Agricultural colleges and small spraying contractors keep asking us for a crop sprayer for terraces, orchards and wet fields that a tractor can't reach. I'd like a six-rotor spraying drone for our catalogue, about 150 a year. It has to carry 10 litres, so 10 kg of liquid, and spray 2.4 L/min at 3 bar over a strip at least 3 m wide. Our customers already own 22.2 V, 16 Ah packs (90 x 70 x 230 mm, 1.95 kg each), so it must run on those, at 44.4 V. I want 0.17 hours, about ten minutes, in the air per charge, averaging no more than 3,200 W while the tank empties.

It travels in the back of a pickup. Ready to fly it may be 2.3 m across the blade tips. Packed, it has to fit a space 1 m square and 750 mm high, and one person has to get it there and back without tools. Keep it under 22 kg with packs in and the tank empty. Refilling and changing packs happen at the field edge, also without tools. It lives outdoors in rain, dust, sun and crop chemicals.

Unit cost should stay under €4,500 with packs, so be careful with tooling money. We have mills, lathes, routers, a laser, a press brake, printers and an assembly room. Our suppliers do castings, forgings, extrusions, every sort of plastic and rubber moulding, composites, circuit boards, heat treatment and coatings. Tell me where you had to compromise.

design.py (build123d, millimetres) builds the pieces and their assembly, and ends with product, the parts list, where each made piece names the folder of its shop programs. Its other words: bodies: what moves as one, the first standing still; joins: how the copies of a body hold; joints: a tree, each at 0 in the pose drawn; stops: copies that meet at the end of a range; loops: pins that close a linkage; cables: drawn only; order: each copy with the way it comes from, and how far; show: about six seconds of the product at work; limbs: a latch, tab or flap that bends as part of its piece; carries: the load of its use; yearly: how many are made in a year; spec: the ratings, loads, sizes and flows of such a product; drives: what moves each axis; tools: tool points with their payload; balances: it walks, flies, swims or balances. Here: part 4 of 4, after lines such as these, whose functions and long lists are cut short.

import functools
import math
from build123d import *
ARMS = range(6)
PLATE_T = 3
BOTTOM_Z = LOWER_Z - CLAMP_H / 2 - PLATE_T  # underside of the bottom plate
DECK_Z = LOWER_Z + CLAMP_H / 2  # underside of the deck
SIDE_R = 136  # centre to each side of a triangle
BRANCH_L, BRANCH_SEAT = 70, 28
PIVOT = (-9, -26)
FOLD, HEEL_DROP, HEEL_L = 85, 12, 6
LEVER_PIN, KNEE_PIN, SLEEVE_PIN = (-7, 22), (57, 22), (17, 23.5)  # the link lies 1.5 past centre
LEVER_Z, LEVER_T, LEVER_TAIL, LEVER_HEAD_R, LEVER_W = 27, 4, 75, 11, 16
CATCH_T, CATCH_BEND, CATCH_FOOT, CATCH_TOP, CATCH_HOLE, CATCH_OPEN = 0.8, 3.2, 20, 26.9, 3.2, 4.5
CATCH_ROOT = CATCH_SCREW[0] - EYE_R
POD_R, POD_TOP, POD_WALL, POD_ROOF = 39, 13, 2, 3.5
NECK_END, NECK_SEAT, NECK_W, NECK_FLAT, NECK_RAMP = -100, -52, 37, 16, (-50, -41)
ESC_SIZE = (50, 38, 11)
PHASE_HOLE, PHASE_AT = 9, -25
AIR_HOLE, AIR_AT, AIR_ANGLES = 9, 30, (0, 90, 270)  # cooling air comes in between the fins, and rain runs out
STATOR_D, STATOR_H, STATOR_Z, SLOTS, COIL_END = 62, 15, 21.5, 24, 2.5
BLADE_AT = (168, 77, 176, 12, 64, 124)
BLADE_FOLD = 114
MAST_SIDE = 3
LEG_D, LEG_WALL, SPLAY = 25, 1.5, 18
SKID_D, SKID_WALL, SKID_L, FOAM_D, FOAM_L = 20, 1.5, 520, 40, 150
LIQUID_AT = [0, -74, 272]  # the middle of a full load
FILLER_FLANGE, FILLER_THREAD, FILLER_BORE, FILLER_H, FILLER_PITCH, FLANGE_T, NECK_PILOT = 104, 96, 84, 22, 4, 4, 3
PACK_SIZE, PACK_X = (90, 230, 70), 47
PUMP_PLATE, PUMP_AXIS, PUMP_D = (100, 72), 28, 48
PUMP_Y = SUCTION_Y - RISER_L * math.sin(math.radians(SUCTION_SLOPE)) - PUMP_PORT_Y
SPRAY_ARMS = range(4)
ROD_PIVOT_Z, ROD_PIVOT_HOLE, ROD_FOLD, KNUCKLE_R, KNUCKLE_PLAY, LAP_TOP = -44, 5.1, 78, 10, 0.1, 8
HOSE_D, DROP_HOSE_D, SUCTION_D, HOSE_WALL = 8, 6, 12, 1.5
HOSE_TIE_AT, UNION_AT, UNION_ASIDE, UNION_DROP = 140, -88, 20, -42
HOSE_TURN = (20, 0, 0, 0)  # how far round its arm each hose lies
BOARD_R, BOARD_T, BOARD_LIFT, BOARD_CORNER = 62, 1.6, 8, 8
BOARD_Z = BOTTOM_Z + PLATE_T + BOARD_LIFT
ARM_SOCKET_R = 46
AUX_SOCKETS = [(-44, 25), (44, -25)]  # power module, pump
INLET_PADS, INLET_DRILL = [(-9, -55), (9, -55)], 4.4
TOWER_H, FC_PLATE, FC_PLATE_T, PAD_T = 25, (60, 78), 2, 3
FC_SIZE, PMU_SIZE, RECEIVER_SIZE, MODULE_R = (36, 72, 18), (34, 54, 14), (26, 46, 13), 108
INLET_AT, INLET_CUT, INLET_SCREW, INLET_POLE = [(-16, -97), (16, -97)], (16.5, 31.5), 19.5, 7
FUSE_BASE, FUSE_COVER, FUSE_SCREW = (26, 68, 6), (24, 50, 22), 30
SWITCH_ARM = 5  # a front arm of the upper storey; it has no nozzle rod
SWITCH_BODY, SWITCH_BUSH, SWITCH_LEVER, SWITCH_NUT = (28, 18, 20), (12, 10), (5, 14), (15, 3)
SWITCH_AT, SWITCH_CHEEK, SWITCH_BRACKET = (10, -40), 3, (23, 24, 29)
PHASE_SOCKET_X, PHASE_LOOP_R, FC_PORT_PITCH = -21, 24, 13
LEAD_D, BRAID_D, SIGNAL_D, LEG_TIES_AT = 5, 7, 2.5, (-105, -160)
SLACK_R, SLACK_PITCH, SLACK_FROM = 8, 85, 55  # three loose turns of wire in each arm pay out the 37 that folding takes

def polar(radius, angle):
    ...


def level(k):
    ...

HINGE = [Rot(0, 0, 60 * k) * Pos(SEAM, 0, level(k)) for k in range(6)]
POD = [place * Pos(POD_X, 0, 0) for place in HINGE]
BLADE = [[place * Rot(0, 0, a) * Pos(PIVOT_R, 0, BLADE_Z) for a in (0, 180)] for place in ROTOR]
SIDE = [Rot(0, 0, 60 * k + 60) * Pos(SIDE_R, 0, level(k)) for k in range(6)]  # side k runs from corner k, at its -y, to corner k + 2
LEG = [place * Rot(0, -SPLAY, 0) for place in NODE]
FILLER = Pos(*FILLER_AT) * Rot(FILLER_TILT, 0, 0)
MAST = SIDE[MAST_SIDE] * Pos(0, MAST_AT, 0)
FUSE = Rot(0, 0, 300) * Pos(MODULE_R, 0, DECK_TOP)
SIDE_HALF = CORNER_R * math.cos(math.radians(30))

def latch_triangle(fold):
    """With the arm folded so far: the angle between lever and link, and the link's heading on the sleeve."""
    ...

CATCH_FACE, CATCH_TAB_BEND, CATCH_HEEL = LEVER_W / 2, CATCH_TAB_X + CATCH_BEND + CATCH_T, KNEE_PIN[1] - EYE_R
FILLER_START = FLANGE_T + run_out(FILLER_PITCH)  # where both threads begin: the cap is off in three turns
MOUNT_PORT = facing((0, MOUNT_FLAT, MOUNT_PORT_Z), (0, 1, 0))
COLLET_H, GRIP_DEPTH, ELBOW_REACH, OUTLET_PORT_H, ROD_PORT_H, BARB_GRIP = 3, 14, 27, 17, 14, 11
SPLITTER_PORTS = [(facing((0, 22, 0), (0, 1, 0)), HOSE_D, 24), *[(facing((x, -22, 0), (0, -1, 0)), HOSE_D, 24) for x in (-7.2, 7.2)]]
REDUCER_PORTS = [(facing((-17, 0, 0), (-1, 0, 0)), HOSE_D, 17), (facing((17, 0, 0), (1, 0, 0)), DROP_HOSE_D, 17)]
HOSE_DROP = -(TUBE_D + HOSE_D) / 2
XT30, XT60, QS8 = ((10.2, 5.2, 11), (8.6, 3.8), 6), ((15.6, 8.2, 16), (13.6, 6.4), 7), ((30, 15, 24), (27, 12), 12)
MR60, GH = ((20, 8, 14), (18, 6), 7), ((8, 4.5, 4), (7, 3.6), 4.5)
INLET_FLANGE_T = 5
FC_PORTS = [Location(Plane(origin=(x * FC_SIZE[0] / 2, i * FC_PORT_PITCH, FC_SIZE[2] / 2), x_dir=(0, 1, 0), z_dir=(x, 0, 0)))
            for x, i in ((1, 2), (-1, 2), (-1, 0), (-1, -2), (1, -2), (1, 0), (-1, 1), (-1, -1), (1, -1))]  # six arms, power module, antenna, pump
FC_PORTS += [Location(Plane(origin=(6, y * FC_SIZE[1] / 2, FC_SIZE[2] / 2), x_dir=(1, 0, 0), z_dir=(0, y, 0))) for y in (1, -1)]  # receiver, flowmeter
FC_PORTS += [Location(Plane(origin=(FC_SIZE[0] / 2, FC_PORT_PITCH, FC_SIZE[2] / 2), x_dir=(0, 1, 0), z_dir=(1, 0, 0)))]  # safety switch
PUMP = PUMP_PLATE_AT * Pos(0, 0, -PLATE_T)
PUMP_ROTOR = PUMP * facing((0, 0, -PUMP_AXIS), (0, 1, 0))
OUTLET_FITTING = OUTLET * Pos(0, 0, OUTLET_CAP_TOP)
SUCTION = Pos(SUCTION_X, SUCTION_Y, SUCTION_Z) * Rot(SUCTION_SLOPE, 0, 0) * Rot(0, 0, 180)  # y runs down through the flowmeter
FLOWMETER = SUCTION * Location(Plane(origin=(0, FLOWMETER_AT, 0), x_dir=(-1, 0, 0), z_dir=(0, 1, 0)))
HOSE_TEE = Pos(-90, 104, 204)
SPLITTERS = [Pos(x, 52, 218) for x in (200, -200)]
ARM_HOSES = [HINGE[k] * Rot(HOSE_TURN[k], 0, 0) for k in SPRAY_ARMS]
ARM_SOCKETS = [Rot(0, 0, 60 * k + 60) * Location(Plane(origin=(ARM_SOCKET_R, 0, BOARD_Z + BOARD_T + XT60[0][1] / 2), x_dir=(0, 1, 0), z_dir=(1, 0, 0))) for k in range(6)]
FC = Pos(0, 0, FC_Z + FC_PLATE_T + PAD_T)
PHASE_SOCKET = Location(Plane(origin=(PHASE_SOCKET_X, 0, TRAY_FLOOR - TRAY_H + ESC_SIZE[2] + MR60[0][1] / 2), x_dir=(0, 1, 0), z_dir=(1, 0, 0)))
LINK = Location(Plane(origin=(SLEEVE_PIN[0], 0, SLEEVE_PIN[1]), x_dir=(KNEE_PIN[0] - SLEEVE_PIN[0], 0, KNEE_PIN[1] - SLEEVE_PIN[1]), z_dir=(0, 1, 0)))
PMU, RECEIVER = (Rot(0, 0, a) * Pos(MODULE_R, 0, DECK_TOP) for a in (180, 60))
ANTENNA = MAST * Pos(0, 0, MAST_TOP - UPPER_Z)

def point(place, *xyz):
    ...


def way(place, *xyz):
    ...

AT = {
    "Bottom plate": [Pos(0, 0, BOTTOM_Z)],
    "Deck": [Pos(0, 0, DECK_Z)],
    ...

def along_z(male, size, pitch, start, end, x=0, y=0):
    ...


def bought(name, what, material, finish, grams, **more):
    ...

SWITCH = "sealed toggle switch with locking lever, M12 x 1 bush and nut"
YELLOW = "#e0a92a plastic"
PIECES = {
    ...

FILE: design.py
    **bought("Tower standoff", "hexagon standoff M3 x 25, male-female", "aluminium", "aluminium", 1.8, threads=[along_z(True, 3, 0.5, 0, -6), along_z(False, 3, 0.5, TOWER_H, TOWER_H - 8)]),
    **bought("Arm socket", "XT60PW board socket, 60 A", "PA6", "yellow plastic", 5),
    **bought("Arm plug", "XT60 plug, 60 A", "PA6", "yellow plastic", 4),
    **bought("Arm fuse", "surface-mount power fuse 60 A, 75 V DC", "PBT", "white plastic", 2),
    **bought("Safety switch", SWITCH, "PA6-GF30", "#c8352b plastic", 28, threads=[along_z(True, SWITCH_BUSH[0], 1, 0, SWITCH_BUSH[1])]),
    **bought("Switch nut", SWITCH, "stainless steel", "stainless steel", 2, threads=[along_z(False, SWITCH_BUSH[0], 1, 0, SWITCH_NUT[1])]),
    **bought("Auxiliary socket", "XT30 board socket, 15 A", "PA6", "yellow plastic", 1),
    **bought("Auxiliary plug", "XT30 plug, 15 A", "PA6", "yellow plastic", 1),
    **bought("Phase socket", "MR60 three-pole socket, 60 A", "PA6", "yellow plastic", 4),

    **bought("Phase plug", "MR60 three-pole plug, 60 A", "PA6", "yellow plastic", 3),
    **bought("Signal plug", "JST GH latching plug, 1 A", "PBT", "white plastic", 0.2),
    **bought("Damping pad", "double-sided damping foam pad 34 x 70 x 3", "foam", "grey foam", 1),
    **bought("Flight controller", "agricultural flight controller 5 V 3 W, with gyros, accelerometers and barometer", "aluminium", "dark grey anodised aluminium", 60),
    **bought("Power module", "power module 12S to 5 V 3 A, with voltage sensing", "ABS", "black plastic", 40),
    **bought("Receiver", "radio receiver 2.4 GHz, 12 channels, 5 V", "ABS", "black plastic", 15),
}


def of(name, k=0, groups=1):
    """The names of the k-th of so many equal groups of a piece's copies."""
    count = len(AT[name]) // groups
    return [f"{name}-{k * count + i + 1}" for i in range(count)]


def one(name, k=0):
    return f"{name}-{k + 1}"


def blade(k, j):
    return one("Propeller blade CW" if k % 2 else "Propeller blade CCW", k // 2 * 2 + j)


ON_ARM = ["Hinge sleeve", "Sleeve pinch screw", "Sleeve lock screw", "Hinge bush", "Link pin", "Link pin clip", "Arm tube", "Motor pod", "Pod tray", "Pod screw", "Neck screw", "Pod lock screw", "Speed controller",
          "Phase socket", "Phase plug", "Position lamp", "Motor base", "Motor screw, thread lock", "Stator", "Stator winding", "Bearing outer ring"]
ON_SPRAY_ARM = ["Arm hose", "Hose reducer", "Hose tie", "Rod bracket", "Bracket screw", "Rod pivot screw", "Rod friction washer", "Rod disc spring", "Rod pivot nut"]
ON_ROD = ["Rod mount", "Rod fitting", "Nozzle rod", "Rod seal", "Nozzle nut", "Nozzle body", "Nozzle cap"]
ON_SWITCH_ARM = ["Switch bracket", "Switch bracket screw", "Safety switch", "Switch nut"]
ON_LEVER = ["Latch lever", "Latch catch", "Catch screw, thread lock", "Lever pin", "Lever pin clip"]
ON_ROTOR = ["Bearing inner ring", "Bearing spacer", "Motor shaft", "Shaft circlip", "Shaft shim", "Motor bell", "Magnet ring", "Motor cap", "Lower hub plate", "Hub block", "Upper hub plate", "Hub screw, thread lock", "Pivot washer", "Pivot wave washer", "Pivot sleeve", "Pivot head washer", "Pivot screw, thread lock"]
BODIES = {"frame": ["Bottom plate-1"], "pump rotor": ["Pump rotor-1"], "filler cap": ["Filler cap-1", "Filler seal-1", "Vent valve-1"]}
JOINTS = [{"name": "pump", "type": "hinge", "on": "frame", "moves": "pump rotor", "at": point(PUMP_ROTOR), "axis": way(PUMP_ROTOR)},
          {"name": "filler cap", "type": "screw", "on": "frame", "moves": "filler cap", "at": point(FILLER), "axis": way(FILLER), "pitch": FILLER_PITCH, "range": [0, 360 * (FILLER_H - FILLER_START) / FILLER_PITCH], "comes_out": True}]
DRIVES = [{"joint": "pump", "by": ["Pump-1", "Pump rotor-1"], "rated": 0.15, "peak": 0.3, "speed": 18000}]
LOOPS, STOPS, LIMBS, FOLDED = [], [], [], {}
LATCH_FREE, LATCH_OPEN = (round(latch_triangle(0)[0] + latch_triangle(fold)[0], 2) for fold in (0, FOLD - 0.02))
for k in ARMS:
    n, hinge, pin_axis = k + 1, HINGE[k], way(HINGE[k], 0, 1, 0)
    BODIES[f"arm {n}"] = [c for name in ON_ARM for c in of(name, k, 6)] + [c for name in ON_SPRAY_ARM if k in SPRAY_ARMS for c in of(name, k, 4)] + [c for name in ON_SWITCH_ARM if k == SWITCH_ARM for c in of(name)]
    BODIES[f"lever {n}"] = [c for name in ON_LEVER for c in of(name, k, 6)]
    BODIES[f"link {n}"] = [one("Latch link", k), one("Link eye", k)]
    BODIES[f"rotor {n}"] = [c for name in ON_ROTOR for c in of(name, k, 6)]
    stowed = {f"rotor {n}": (60 * k + 90 - BLADE_AT[k] + 180) % 360 - 180, f"blade {n}a": 90, f"blade {n}b": -90}  # both blades lie along the arm
    if k in SPRAY_ARMS:
        stowed[f"rod {n}"] = ROD_FOLD
    FOLDED.update(stowed)
    released = {**stowed, f"catch {n}": CATCH_OPEN}
    LIMBS.append({"name": f"catch {n}", "of": one("Latch catch", k), "box": [[0, -2 * LEVER_W, 0], [CATCH_ROOT, LEVER_W, LEVER_Z]], "at": point(hinge, CATCH_ROOT, CATCH_FACE - CATCH_T / 2, SLEEVE_PIN[1]),
                  "axis": [0, 0, -1], "range": [0, CATCH_OPEN]})
    JOINTS += [
        {"name": f"fold {n}", "type": "hinge", "on": "frame", "moves": f"arm {n}", "at": point(hinge, PIVOT[0], 0, PIVOT[1]), "axis": pin_axis, "range": [-0.2, FOLD],
         "after": {**released, f"latch {n}": LATCH_FREE}, "holds_by": [one("Latch lever", k), one("Hinge sleeve", k)]},
        {"name": f"lever {n}", "type": "hinge", "on": "frame", "moves": f"lever {n}", "at": point(hinge, LEVER_PIN[0], 0, LEVER_PIN[1]), "axis": -pin_axis},  # its link lets it swing only 53 degrees
        {"name": f"latch {n}", "type": "hinge", "on": f"lever {n}", "moves": f"link {n}", "at": point(hinge, KNEE_PIN[0], 0, KNEE_PIN[1]), "axis": -pin_axis, "range": [0, LATCH_OPEN],
         "after": released, "holds_by": [one("Latch catch", k), one("Link pin", k)]},
        {"name": f"rotor {n}", "type": "hinge", "on": f"arm {n}", "moves": f"rotor {n}", "at": point(POD[k], 0, 0, STATOR_Z), "axis": [0, 0, 1]},
    ]
    for j, side in enumerate("ab"):
        BODIES[f"blade {n}{side}"] = [blade(k, j)]
        JOINTS.append({"name": f"blade {n}{side}", "type": "hinge", "on": f"rotor {n}", "moves": f"blade {n}{side}", "at": point(BLADE[k][j]), "axis": [0, 0, 1], "range": [-BLADE_FOLD, BLADE_FOLD],
                       "holds_by": [one("Pivot washer", 4 * k + 2 * j), blade(k, j)]})  # the wave washer sets the drag; in flight the blade's own pull holds it straight
    LOOPS.append({"between": [f"link {n}", f"arm {n}"], "at": point(hinge, SLEEVE_PIN[0], 0, SLEEVE_PIN[1]), "axis": pin_axis})
    STOPS += [{"joint": f"fold {n}", "at": angle, "between": [one("Hinge sleeve", k), one("Hinge yoke", k)]} for angle in (0, FOLD)]
    STOPS += [{"joint": f"latch {n}", "at": angle, "between": [one(piece, k), one("Hinge sleeve", k)]} for angle, piece in ((0, "Latch lever"), (LATCH_OPEN, "Latch link"))]
    if k in SPRAY_ARMS:
        BODIES[f"rod {n}"] = [c for name in ON_ROD for c in of(name, k, 4)]
        JOINTS.append({"name": f"rod {n}", "type": "hinge", "on": f"arm {n}", "moves": f"rod {n}", "at": point(POD[k], 0, 0, ROD_PIVOT_Z), "axis": pin_axis, "range": [0, ROD_FOLD],
                       "holds_by": [one("Rod friction washer", k), one("Rod mount", k)]})
        STOPS += [{"joint": f"rod {n}", "at": angle, "between": [one("Rod mount", k), one("Rod bracket", k)]} for angle in (0, ROD_FOLD)]
    DRIVES.append({"joint": f"rotor {n}", "by": [one("Stator", k), one("Magnet ring", k)], "rated": 1.8, "peak": 3.5, "speed": 30000})

JOINS = []


def join(how, first, *others):
    JOINS.extend([first, other, how] for other in others)


for k in ARMS:
    join("clamp", one("Frame tube", k), one("Hinge yoke", k), one("Hinge yoke", (k + 2) % 6), *of("Upper clamp" if k % 2 else "Lower clamp", k // 2, 3))
    join("clamp", one("Arm tube", k), one("Hinge sleeve", k), one("Motor pod", k), one("Pod tray", k))
    join("press", one("Hinge sleeve", k), *of("Hinge bush", k, 6))
    join("snap", one("Link pin", k), one("Link pin clip", k))
    for pin, clip in zip(of("Lever pin", k, 6), of("Lever pin clip", k, 6)):
        join("snap", pin, clip)
    join("press", one("Motor shaft", k), *of("Bearing inner ring", k, 6), one("Motor bell", k))
    join("snap", one("Motor shaft", k), one("Shaft circlip", k))
    join("glue", one("Motor base", k), one("Stator", k), *of("Bearing outer ring", k, 6))
    join("glue", one("Motor bell", k), one("Magnet ring", k))
    join("glue", one("Pod tray", k), one("Speed controller", k), one("Position lamp", k))
    join("press", one("Arm socket", k), one("Arm plug", k))
    join("glue", one("Speed controller", k), one("Phase socket", k))  # set in its potting
    join("press", one("Phase socket", k), one("Phase plug", k))
    join("snap", one("Frame tube", k), one("Slot edging", k))
for i in range(4):
    join("clamp", one("Leg", i), one("Leg socket", i), one("Tank clamp", i), one("Skid tee", i))
    join("clamp", one("Skid", i // 2), one("Skid tee", i))
    join("glue", one("Skid", i // 2), one("Skid sleeve", i))
    join("press", one("Skid", i // 2), one("Skid plug", i))
    join("tie", one("Hose tie", i), one("Arm tube", i), one("Arm hose", i))
    join("press", one("Arm hose", i), one("Hose reducer", i))
for i in range(2):
    join("press", one("Auxiliary socket", i), one("Auxiliary plug", i))
    join("press", one("Battery socket", i), one("Battery plug", i))
    for strap in of("Battery strap", i, 2):
        join("tie", strap, "Battery tray-1", one("Battery", i))  # closed by hook and loop
join("clamp", one("Frame tube", MAST_SIDE), "Mast foot-1")
join("press", "Deck-1", *of("Deck nut"), *of("Canopy nut"))
join("glue", "Canopy shell-1", "Canopy lid-1")
join("glue", "Bottom plate-1", "Bay wall-1")
join("press", "Flight controller-1", *of("Signal plug"))
join("snap", "Bottom plate-1", "Lead grommet-1")
for tie in of("Lead tie"):
    join("tie", tie, "Leg-1")
for boss, insert in zip(of("Tank boss"), of("Tank insert")):
    join("press", boss, insert)  # set hot
join("weld", "Tank-1", "Filler neck-1", "Outlet neck-1", *of("Tank boss"))  # spin-welded
join("press", "Filler cap-1", "Filler seal-1")  # lies captive behind the thread
join("snap", "Filler cap-1", "Vent valve-1")
join("press", "Outlet hose-1", "Outlet fitting-1", "Union elbow-1")
join("press", "Meter hose-1", "Union elbow-1", "Flowmeter-1")
join("press", "Pump hose-1", "Flowmeter-1", "Union elbow-2")
join("press", "Riser hose-1", "Union elbow-2", "Union elbow-3")
join("press", "Inlet hose-1", "Union elbow-3", "Pump-1")
join("press", "Delivery hose-1", "Pump-1", "Hose tee-1")
join("press", "Right feed hose-1", "Hose tee-1", "Hose splitter-1")
join("press", "Left feed hose-1", "Hose tee-1", "Hose splitter-2")
join("solder", "Distribution board-1", *of("Arm socket"), *of("Auxiliary socket"), *of("Arm fuse"))
join("glue", "Damping pad-1", "Controller plate-1", "Flight controller-1")  # self-adhesive
join("glue", "Deck-1", "Power module-1", "Receiver-1")  # double-sided foam tape

ABOVE, BELOW = (0, 0, 1), (0, 0, -1)


def put(names, side=ABOVE, travel=60, **more):
    return [{"put": [names] if isinstance(names, str) else list(names), "from": side, "travel": travel, **more}]


def fit(names, travel=30, sense=1):
    """Puts copies in one by one, each from the way that its own z points."""
    return [step for name in names for step in put(name, way(AT[name.rpartition("-")[0]][int(name.rpartition("-")[2]) - 1]) * sense, travel)]


def first(*names):
    return [{"put": list(names)}]


def group(name, steps, side=ABOVE, travel=60, **more):
    return [{"group": name, "steps": steps}, *put("@" + name, side, travel, **more)]


def triangle(k):
    """Closes a storey's triangle; its three corners stand back, then slide home together."""
    def side(s):
        clamps = of("Upper clamp" if s % 2 else "Lower clamp", s // 2, 3)
        steps = first(one("Frame tube", s)) + put(one("Slot edging", s), way(SIDE[s], -1, 0, 0), 20) + put(clamps[0], way(SIDE[s], 0, -1, 0), 220) + put(clamps[1], way(SIDE[s], 0, 1, 0), 220)
        return steps + (put("Mast foot-1", way(SIDE[s], 0, -1, 0), 100) + fit(["Mast pinch screw-1"]) if s == MAST_SIDE else [])

    corners = (k, k + 2, k + 4)
    steps = first(*[one("Hinge yoke", c) for c in corners]) + [{"group": f"side {c + 1}", "steps": side(c)} for c in corners]
    steps += put([f"@side {c + 1}" for c in corners], aside={one("Hinge yoke", c): way(HINGE[c], 1, 0, 0) * 60 for c in corners})
    return steps + fit([s for c in corners for name in ("Yoke lock screw", "Yoke pinch screw") for s in of(name, c, 6)], 20)


def motor(k):
    """The shaft is pressed in with the lower inner ring backed up; the spacer backs the upper one. The bell is then balanced to G2.5 with putty under its floor."""
    bearing = lambda i: [one("Bearing outer ring", 2 * k + i), one("Bearing inner ring", 2 * k + i)]
    bell = first(one("Motor bell", k)) + put(one("Magnet ring", k), BELOW) + put(one("Motor shaft", k))
    steps = first(one("Motor base", k)) + put(bearing(0), BELOW) + put(one("Bearing spacer", k)) + put(bearing(1)) + put([one("Stator", k), one("Stator winding", k)]) + put(one("Shaft shim", k))
    return steps + group(f"bell {k + 1}", bell) + put(one("Shaft circlip", k), BELOW, 20)


def arm(k):
    out = way(HINGE[k], 1, 0, 0)
    pod = first(one("Motor pod", k)) + group(f"motor {k + 1}", motor(k)) + put(of("Motor screw, thread lock", k, 6), BELOW, 30)
    tray = first(one("Pod tray", k)) + put(one("Speed controller", k)) + put(one("Phase socket", k)) + fit([one("Phase plug", k)], 10) + put(one("Position lamp", k), out, 20)
    steps = first(one("Hinge sleeve", k)) + fit(of("Hinge bush", k, 6), 20, -1) + put(one("Arm tube", k), out) + fit(of("Sleeve lock screw", k, 6) + [one("Sleeve pinch screw", k)], 20)
    steps += group(f"pod {k + 1}", pod) + put(one("Pod lock screw", k), travel=20) + group(f"tray {k + 1}", tray, BELOW)
    return steps + put(of("Pod screw", k, 6), BELOW, 40) + put(of("Neck screw", k, 6), travel=30)


def latch(k):
    out, side = way(HINGE[k], 1, 0, 0), way(HINGE[k], 0, 1, 0)
    steps = group(f"link {k + 1}", first(one("Latch link", k)) + put(one("Link eye", k), way(HINGE[k] * LINK, 1, 0, 0), 20)) + fit([one("Link pin", k)]) + put(one("Link pin clip", k), -out, 6)
    steps += put(one("Latch lever", k)) + put(one("Latch catch", k), side, 40) + fit([one("Catch screw, thread lock", k), *of("Lever pin", k, 6)])
    return steps + put(of("Lever pin clip", k, 6), -out, 6)


def propeller(k):
    """The two blades are paired to 0.1 g."""
    washers = of("Pivot washer", k, 6)
    steps = put(one("Motor cap", k)) + put(one("Lower hub plate", k)) + put(one("Hub block", k)) + put(washers[::2]) + put(of("Pivot sleeve", k, 6)) + put([blade(k, 0), blade(k, 1)])
    return steps + put(washers[1::2]) + put(of("Pivot wave washer", k, 6)) + put(one("Upper hub plate", k)) + put(of("Hub screw, thread lock", k, 6)) + put(of("Pivot head washer", k, 6)) + put(of("Pivot screw, thread lock", k, 6))


def landing_leg(i):
    down = -way(LEG[i])
    steps = put(one("Leg socket", i), down) + put(one("Socket screw", i), down) + put(one("Leg", i), down) + fit([one("Socket lock screw", i), one("Socket pinch screw", i)])
    return steps + put(one("Tank clamp", i), down, 300) + fit([one("Tank clamp pinch screw", i)]) + put(one("Skid tee", i), down) + fit(of("Tee pinch screw", i, 4)[:1])


ORDER = first("Bottom plate-1") + put("Lead grommet-1", travel=20) + put(of("Leg wedge"), BELOW) + put(of("Wedge screw"), travel=30)
ORDER += put(of("Battery socket")) + put(of("Battery socket screw"), BELOW, 30) + put(of("Board standoff")) + put(of("Standoff screw"), BELOW, 30)
ORDER += put("Bay wall-1") + group("lower triangle", triangle(0))
ORDER += group("board", first("Distribution board-1") + put(of("Arm socket") + of("Auxiliary socket") + of("Arm fuse"), travel=30)) + put(of("Tower standoff"))
ORDER += group("deck", first("Deck-1") + put(of("Deck nut") + of("Canopy nut"), BELOW, 20)) + put(of("Clamp bolt"), travel=70) + put(of("Clamp nut"), BELOW, 30)
ORDER += group("upper triangle", triangle(1)) + put(of("Clamp foot bolt"), travel=70) + put(of("Upper clamp bolt"), travel=70)
ORDER += put("Controller plate-1") + put(of("Controller plate screw"), travel=30) + put("Damping pad-1") + put("Flight controller-1") + put(["Power module-1", "Receiver-1", "Fuse holder-1"])
ORDER += put(of("Fuse holder screw"), travel=40)
for i in range(4):
    ORDER += landing_leg(i)
for i in range(2):
    ORDER += put(one("Skid", i), (0, 1, 0), 400) + fit([of("Tee pinch screw", 2 * i + j, 4)[1] for j in range(2)])
ORDER += fit(of("Skid sleeve"), FOAM_L + 10) + fit(of("Skid plug"))
TANK = first("Tank-1") + fit(of("Tank boss") + of("Tank insert") + ["Filler neck-1", "Outlet neck-1"], 20) + fit(["Strainer-1", "Outlet seal-1", "Outlet cap-1"], 50) + put("Outlet fitting-1", BELOW, 30)
TANK += group("pump", first("Pump plate-1") + put(["Pump-1", "Pump rotor-1"], BELOW) + put(of("Pump screw"), travel=30), BELOW) + put(of("Pump plate screw"), BELOW, 30)
TANK += put("Inlet hose-1", (1, 0, 0), 30) + put("Union elbow-3", (1, 0, 0), 30) + put("Riser hose-1", -way(SUCTION), 30) + put("Union elbow-2", -way(SUCTION), 30)
for name in ("Pump hose-1", "Flowmeter-1", "Meter hose-1", "Union elbow-1"):
    TANK += put(name, way(FLOWMETER), 30)
TANK += [{"put": ["Outlet hose-1"], "in_place": "threaded"}] + put("Battery tray-1") + put(of("Tray screw"), travel=30)
ORDER += [{"group": "tank", "steps": TANK}, {"put": ["@tank"], "path": [[0, 0, -86], [0, -520, 0]]}]
ORDER += [{"put": [one("Tank screw", i)], "path": [way(LEG[i]) * 112, [0, math.copysign(200, LEG[i].position.Y), 0]]} for i in range(4)]
for k in ARMS:
    ORDER += group(f"arm {k + 1}", arm(k), way(HINGE[k], 1, 0, 0)) + fit([one("Hinge pin", k)], 35) + fit(of("Hinge pin screw, thread lock", k, 6), 20)
    ORDER += latch(k)
for k in SPRAY_ARMS:
    side = way(POD[k], 0, 1, 0)
    ORDER += put(one("Rod bracket", k), BELOW) + put(of("Bracket screw", k, 4), BELOW, 40)
    ORDER += group(f"rod hinge {k + 1}", first(one("Rod mount", k)) + put(one("Rod pivot screw", k), -side, 30) + put(one("Rod friction washer", k), side, 30), -side, 30)
    ORDER += fit([one("Rod disc spring", k), one("Rod pivot nut", k), one("Rod fitting", k)]) + put(one("Rod seal", 2 * k), BELOW)
    ORDER += put(one("Nozzle rod", k), BELOW) + group(f"nozzle {k + 1}", first(one("Nozzle nut", k), one("Nozzle body", k), one("Nozzle cap", k)) + put(one("Rod seal", 2 * k + 1)), BELOW)
    ORDER += put(one("Arm hose", k), BELOW) + [{"put": [one("Hose tie", k)], "in_place": "tied"}] + put(one("Hose reducer", k), way(AT["Hose reducer"][k], 1, 0, 0), 20)
ORDER += put("Switch bracket-1", BELOW) + put(of("Switch bracket screw"), BELOW, 40)
ORDER += put("Safety switch-1", -way(POD[SWITCH_ARM], 1, 0, 0), 40) + put("Switch nut-1", way(POD[SWITCH_ARM], 1, 0, 0), 30)
ORDER += put("Delivery hose-1", (-1, 0, 0), 20) + put("Hose tee-1", (0, 1, 0), 20) + [{"put": [name], "in_place": "threaded"} for name in ("Right feed hose-1", "Left feed hose-1")]
ORDER += put(of("Hose splitter"), (0, 1, 0), 18) + [{"put": of("Lead tie"), "in_place": "tied"}]
ORDER += group("antenna", first("Mast-1") + put("Antenna-1")) + fit(["Mast set screw-1"])  # its arrow toward the nose
ORDER += [{"put": [name], "path": [way(place) * XT60[2], [0, 0, 70]]} for name, place in zip(of("Arm plug"), ARM_SOCKETS)] + fit(of("Auxiliary plug"), 60) + fit(of("Signal plug"), 10)
ORDER += [{"group": "canopy", "steps": first("Canopy shell-1") + put("Canopy lid-1")}, {"put": ["@canopy"], "path": [[0, 0, 56], [60, 0, 0], [0, 0, 90]]}] + put(of("Canopy screw"), travel=30)
for k in ARMS:
    ORDER += propeller(k)
ORDER += [{"put": of("Battery"), "path": [[0, 0, 30], [0, 330, 0]]}] + [{"put": of("Battery strap"), "in_place": "tied"}] + fit(of("Battery plug"), 15) + group("filler cap", first("Filler cap-1") + fit(["Filler seal-1", "Vent valve-1"], 30, -1), way(FILLER), 40)

# Supply: two 6S packs in series through a 175 A fuse, 44.4 V; 91 A hovering full, 250 A for seconds, through QS8 plugs and 8 AWG leads to the distribution board.
# 44.4 V, 15 A hovering and 41 A peak each: a soldered 60 A fuse, XT60 and two 12 AWG wires to each 80 A speed controller; three phase wires and an MR60 plug to its stator, 12 V to its lamp.
# 44.4 V, 1.5 A, fused: XT30 and a two-core lead to the pump's own driver. 44.4 V, 0.4 A, fused: XT30 to the power module.
# 5 V, 3 A from the power module: flight controller, and through it receiver, antenna and, by the braided lead, the flowmeter.
# The flight controller sends pulses to each speed controller and the pump. A radio command stops the motors; the battery plugs isolate.
# The safety switch keeps the flight controller from starting any motor; it is read only while they stand still, and an open lead means locked.
# Each signal lead ends in a keyed plug at the flight controller. An arm's three leads share a braided sleeve and are drawn through the tubes as it goes on; the order leaves them out
CABLES = []
RED, DARK, GREY = "red rubber", "black rubber", "grey rubber"


def cable(diameter, finish, *through):
    CABLES.append({"d": diameter, "finish": finish, "through": list(through)})


def via(xyz, heading, place=Pos(), body="frame"):
    return [body, point(place, *xyz), way(place, *heading).normalized()]


def into(port, body="frame"):
    return via((0, 0, 3 - GRIP_DEPTH), BELOW, port, body)


def out_of(port, body="frame"):
    return via((0, 0, 3 - GRIP_DEPTH), ABOVE, port, body)


def signal(i, sense=1):
    """The back of the i-th plug on the flight controller."""
    return via((0, 0, GH[0][2]), (0, 0, sense), FC * FC_PORTS[i])


for k in ARMS:
    side, hinge, pod, body = SIDE[k], HINGE[k], POD[k], f"arm {k + 1}"
    plug_x, plug_z = ARM_SOCKET_R + XT60[0][2] + 9 - SIDE_R, ARM_SOCKETS[k].position.Z - level(k)
    for diameter, finish, y, z in ((4.5, RED, 3.6, 2.5), (4.5, DARK, -3.6, -2.5), (SIGNAL_D, GREY, 0, 0)):
        lane = 0 if z else -4.5
        turns = [math.degrees(math.atan2(z, -lane)) + 90 * i for i in range(13)]
        slack = [via((SLACK_FROM + SLACK_PITCH * i / 4, *polar(SLACK_R, a)), (SLACK_PITCH, *polar(math.tau * SLACK_R, a + 90)), hinge, body) for i, a in enumerate(turns)]
        if z:
            start = [via((plug_x, y, plug_z), (1, 0, 0), side)] + ([via((-46, y, -21), (0.4, 0, 1), side)] if k % 2 else [])
        else:
            start = [signal(k)] + ([] if k % 2 else [via((-62, -8, 10), (1, 0, -0.8), side)])
        cable(diameter, finish, *start, via((-24, 2 * lane + 2, z), (1, -0.15, 0), side), via((lane, -24 + 2 * lane, z), (0, -1, 0), side), via((lane, BRANCH_SEAT - SIDE_HALF, z), (0, -1, 0), side),
              via((-1, -lane, z), (1, 0, 0), hinge), via((20, -lane, z), (1, 0, 0), hinge, body), *slack, via((NECK_SEAT - 10, -lane, z - 3), (1, 0, -0.1), pod, body), via((-ESC_SIZE[0] / 2, 1.5 * y, -7), (1, 0, 0), pod, body))
    for pole, a in ((-6, 0), (0, 120), (6, 240)):  # the loop lets the tray hang open while the plug goes in
        x, y = polar(1.9, a)
        loop = [via((*polar(PHASE_LOOP_R + x, turn), y), (*polar(1, turn + 90), 0), pod, body) for turn in (90, 145)]
        cable(3, DARK, via((pole, 0, MR60[0][2] + 7), ABOVE, pod * PHASE_SOCKET, body), via((13 - pole / 2, 12 + pole / 2, y), (0, 1, 0), pod, body), *loop,
              *[via((PHASE_AT - x, y, z), ABOVE, pod, body) for z in (POD_TOP - POD_ROOF, STATOR_Z - COIL_END)])
    cable(2.5, GREY, via((ESC_SIZE[0] / 2, 0, -5.5), (1, 0, 0.3), pod, body), via((POD_R, 0, -2.5), (1, 0, 0), pod, body))

# The safety switch's lead runs with the other three of its arm, and leaves the tray by an air hole.
side, hinge, pod, body = SIDE[SWITCH_ARM], HINGE[SWITCH_ARM], POD[SWITCH_ARM], f"arm {SWITCH_ARM + 1}"
slack = [via((SLACK_FROM + SLACK_PITCH * i / 4, *polar(SLACK_R, 180 + 90 * i)), (SLACK_PITCH, *polar(math.tau * SLACK_R, 270 + 90 * i)), hinge, body) for i in range(13)]
cable(SIGNAL_D, GREY, signal(11), via((-24, 11, 0), (1, -0.15, 0), side), via((4.5, -15, 0), (0, -1, 0), side), via((4.5, BRANCH_SEAT - SIDE_HALF, -7), (0, -1, 0), side),
      via((-1, -2, -7.5), (1, 0, 0), hinge), via((20, -6, -5), (1, 0, 0), hinge, body), *slack, via((NECK_SEAT - 10, -4.5, -3), (1, 0, 0), pod, body),
      via((-42, -6, -1), (1, -0.1, 0), pod, body), via((-20, -15, 0), (1, -0.15, 0), pod, body), via((0, -AIR_AT, -12), BELOW, pod, body), via((0, -AIR_AT, -24), BELOW, pod, body),
      via((-26, -16, SWITCH_AT[1]), (-0.3, 1, 0), pod, body), via((SWITCH_AT[0] - SWITCH_BODY[2], 0, SWITCH_AT[1]), (1, 0, 0), pod, body))

SOCKET_TOP = BOTTOM_Z + PLATE_T + INLET_FLANGE_T
PLUG_END = SOCKET_TOP - 2 * QS8[0][2]
for (x, y), pad, hand in zip(INLET_AT, INLET_PADS, (-1, 1)):
    for finish, d in ((RED, INLET_POLE), (DARK, -INLET_POLE)):
        cable(6, finish, via((hand * (PACK_X + d), -PACK_SIZE[1] / 2, 394), (0, -1, 0)), via((hand * (36 + d), -136, 416), (-0.4 * hand, 0, 1)), via((x, y + hand * d, PLUG_END), ABOVE))
    cable(6, RED if hand < 0 else DARK, via((x, y - INLET_POLE, SOCKET_TOP), ABOVE), via((hand * 8, -81, SOCKET_TOP + 25), (0, 1, 0)), via((*pad, BOARD_Z + BOARD_T), BELOW))
    over = [via((x, -74, DECK_Z), (0, 0.6, 1)), via((8, -60, 572), (1, -0.2, 0.1))] if hand < 0 else [via((x, -74, DECK_Z), (0, 0.8, 1)), via((30, -52, 562), (1, 0.4, 0.2))]
    cable(6, RED, via((x, y + INLET_POLE, SOCKET_TOP), ABOVE), *over, via((-FUSE_COVER[0] / 2, 15 * hand, 16), (1, 0, -0.2), FUSE))
AUX_END = BOARD_Z + BOARD_T + XT30[0][2] + 6
cable(4, DARK, via((*AUX_SOCKETS[0], AUX_END), ABOVE), via((-PMU_SIZE[0] / 2, -20, 8), (1, 0, 0), PMU))
cable(3, GREY, via((-PMU_SIZE[0] / 2, -4, 8), (-1, 0, 0), PMU), signal(6, -1))
cable(3, GREY, via((-RECEIVER_SIZE[0] / 2, 12, 7), (-1, 0, 0), RECEIVER), signal(9, -1))
cable(3.5, DARK, via((28, 0, 3), (1, 0, -1), ANTENNA), via((24, -9, -14), (-1, -0.5, -0.3), ANTENNA), via((2, -13, -32), (-0.3, 0, -1), ANTENNA), via((-8, -14, 42), (-0.5, 0, -1), MAST), via((-23, -3, 8), (0, 0.6, -1), MAST),
      via((-14, 22, -14), (0, 1, 0), MAST), via((-14, 52, -14), (0, 1, 0), MAST), via((-34, 68, -8), (-1, 0.2, 0.2), MAST), signal(7, -1))


def grommet(x, y):
    return [via((x, y, z), BELOW, AT["Lead grommet"][0]) for z in (PLATE_T + 2, -2)]


def down_leg(*points):
    return [via(p, BELOW, LEG[0]) for p in points]


cable(LEAD_D, DARK, via((*AUX_SOCKETS[1], AUX_END), ABOVE), via((51, -39, AUX_END + 16), (1, -2, 0)), via((59, -54, AUX_END + 3), (0.2, -0.4, -1)), *grommet(3, 3), via((108, -98, 470), (1, -0.2, -0.3)),
      *down_leg((0, -21, -70), *[(0, -(LEG_D + LEAD_D) / 2, z) for z in LEG_TIES_AT], (0, -20, -215)), via((-20, -14, -262), (-0.6, 0.5, -1), LEG[0]),
      via((165, -36, 228), (-1, 1, -0.1)), via((80, PUMP_Y + 24, 218), (-1, 0.3, -0.2)), via((PUMP_D / 2, PUMP_Y + 30, PUMP.position.Z - PUMP_AXIS), (-1, 0, 0)))
cable(BRAID_D, DARK, signal(10), via((42, -58, 540), (1, -0.5, -1)), *grommet(-2.4, -2.4), via((92, -140, 450), (0.5, -0.4, -1)), via((150, -125, 385), (1, 0.3, -0.8)),
      *down_leg((0, -30, -215)), via((-30, -18, -290), (-0.8, 0.3, -1), LEG[0]), via((11, 4, 0), (-1, 0, 0), FLOWMETER))
cable(SIGNAL_D, GREY, signal(8), via((40, -30, AUX_END + 22), (1, -1, 0)), *grommet(-3.8, 3.8), via((108, -92, 466), (1, -0.2, -0.3)),
      *down_leg((-6, -19, -70), *[(-3.4, -13.3, z) for z in LEG_TIES_AT], (-5, -18, -215)), via((-21, -9, -258), (-0.6, 0.5, -1), LEG[0]),
      via((166, -30, 230), (-1, 1, -0.1)), via((80, PUMP_Y + 30, 220), (-1, 0.3, -0.2)), via((PUMP_D / 2, PUMP_Y + 37, PUMP.position.Z - PUMP_AXIS), (-1, 0, 0)))

for hand, splitter, arms in ((1, SPLITTERS[0], (0, 1)), (-1, SPLITTERS[1], (3, 2))):
    rear, outer = (splitter * SPLITTER_PORTS[i][0] for i in (0, 2 if hand > 0 else 1))
    routes = ([out_of(outer), via((hand * 196, -35, 250), (-0.1 * hand, -1, 0.3)), via((hand * 194, -128, 330), (0, -0.2, 1)), via((hand * 205, -97, 434), (0.3 * hand, 0.7, 0.7))],
              [out_of(rear), via((hand * 222, 122, 275), (0.2 * hand, 0, 1)), via((hand * 205, 70, 365), (-0.5 * hand, -0.6, 0.8)), via((hand * 135, 50, 440), (-hand, 0.3, 0.6)), via((hand * 108, 130, 470), (0.1 * hand, 1, 0.2))])
    for k, route in zip(arms, routes):
        body, behind = f"arm {k + 1}", HOSE_TURN[k] > 0
        beside = [via((-20, -12, -50), (1, 0.9, 0.2), HINGE[k]), via((40, 22, -32), (1, 0, 0.3), HINGE[k], body)] if behind else [via((-15, -26 * hand, -48), (1, 0, 0.3), HINGE[k])]
        cable(HOSE_D, YELLOW, *route, *beside, via((HOSE_TIE_AT - GRIP_DEPTH, 0, HOSE_DROP), (1, 0, 0), ARM_HOSES[k], body))
        cable(DROP_HOSE_D, YELLOW, out_of(AT["Hose reducer"][k] * REDUCER_PORTS[1][0], body), via((-24, 50, -58), (1, 0.2, -0.2), POD[k], body),
              *[via((0, 0, z), BELOW, POD[k] * MOUNT_PORT, f"rod {k + 1}") for z in (ROD_PORT_H + 2, 4)])

SPIN = {f"rotor {k + 1}": -1080 if k % 2 else 1080 for k in ARMS}
product = {
    "name": "Six-rotor agricultural spraying drone",
    "yearly": 150,
    "pieces": PIECES,
    "bodies": BODIES,
    "joins": JOINS,
    "joints": JOINTS,
    "loops": LOOPS,
    "stops": STOPS,
    "limbs": LIMBS,
    "drives": DRIVES,
    "tools": [{"on": "Tank-1", "at": LIQUID_AT, "payload_kg": 10}],
    "balances": True,
    "carries": [{"on": ["Tank-1"], "newtons": 100}],
    "cables": CABLES,
    "order": ORDER,
    "show": [
        {"move": {**SPIN, "pump": 2160}, "seconds": 3, "steady": True},
        {"move": {name: SPIN.get(name, 0) + angle for name, angle in FOLDED.items()}, "seconds": 1},
        {"move": {f"catch {k + 1}": CATCH_OPEN for k in ARMS}, "seconds": 0.2},
        {"move": {f"latch {k + 1}": LATCH_OPEN for k in ARMS}, "seconds": 1.4},
        {"move": {f"latch {k + 1}": 0 for k in ARMS}, "seconds": 1.4},
        {"move": {f"catch {k + 1}": 0 for k in ARMS}, "seconds": 0.2},
        {"move": {name: 0 for name in FOLDED if name not in SPIN}, "seconds": 0.8},
    ],
    "spec": {"grams": 16700, "volts": 44.4, "watts": 3200, "run_hours": 0.17, "use": "outdoor",
             "flows": [{"of": "water", "bar": 3, "in": point(OUTLET_FITTING, 0, 0, -5), "out": point(HOSE_TEE), "bore": 4.5}]},  # goes on from the tee to four nozzles, 2.4 L/min in all
}
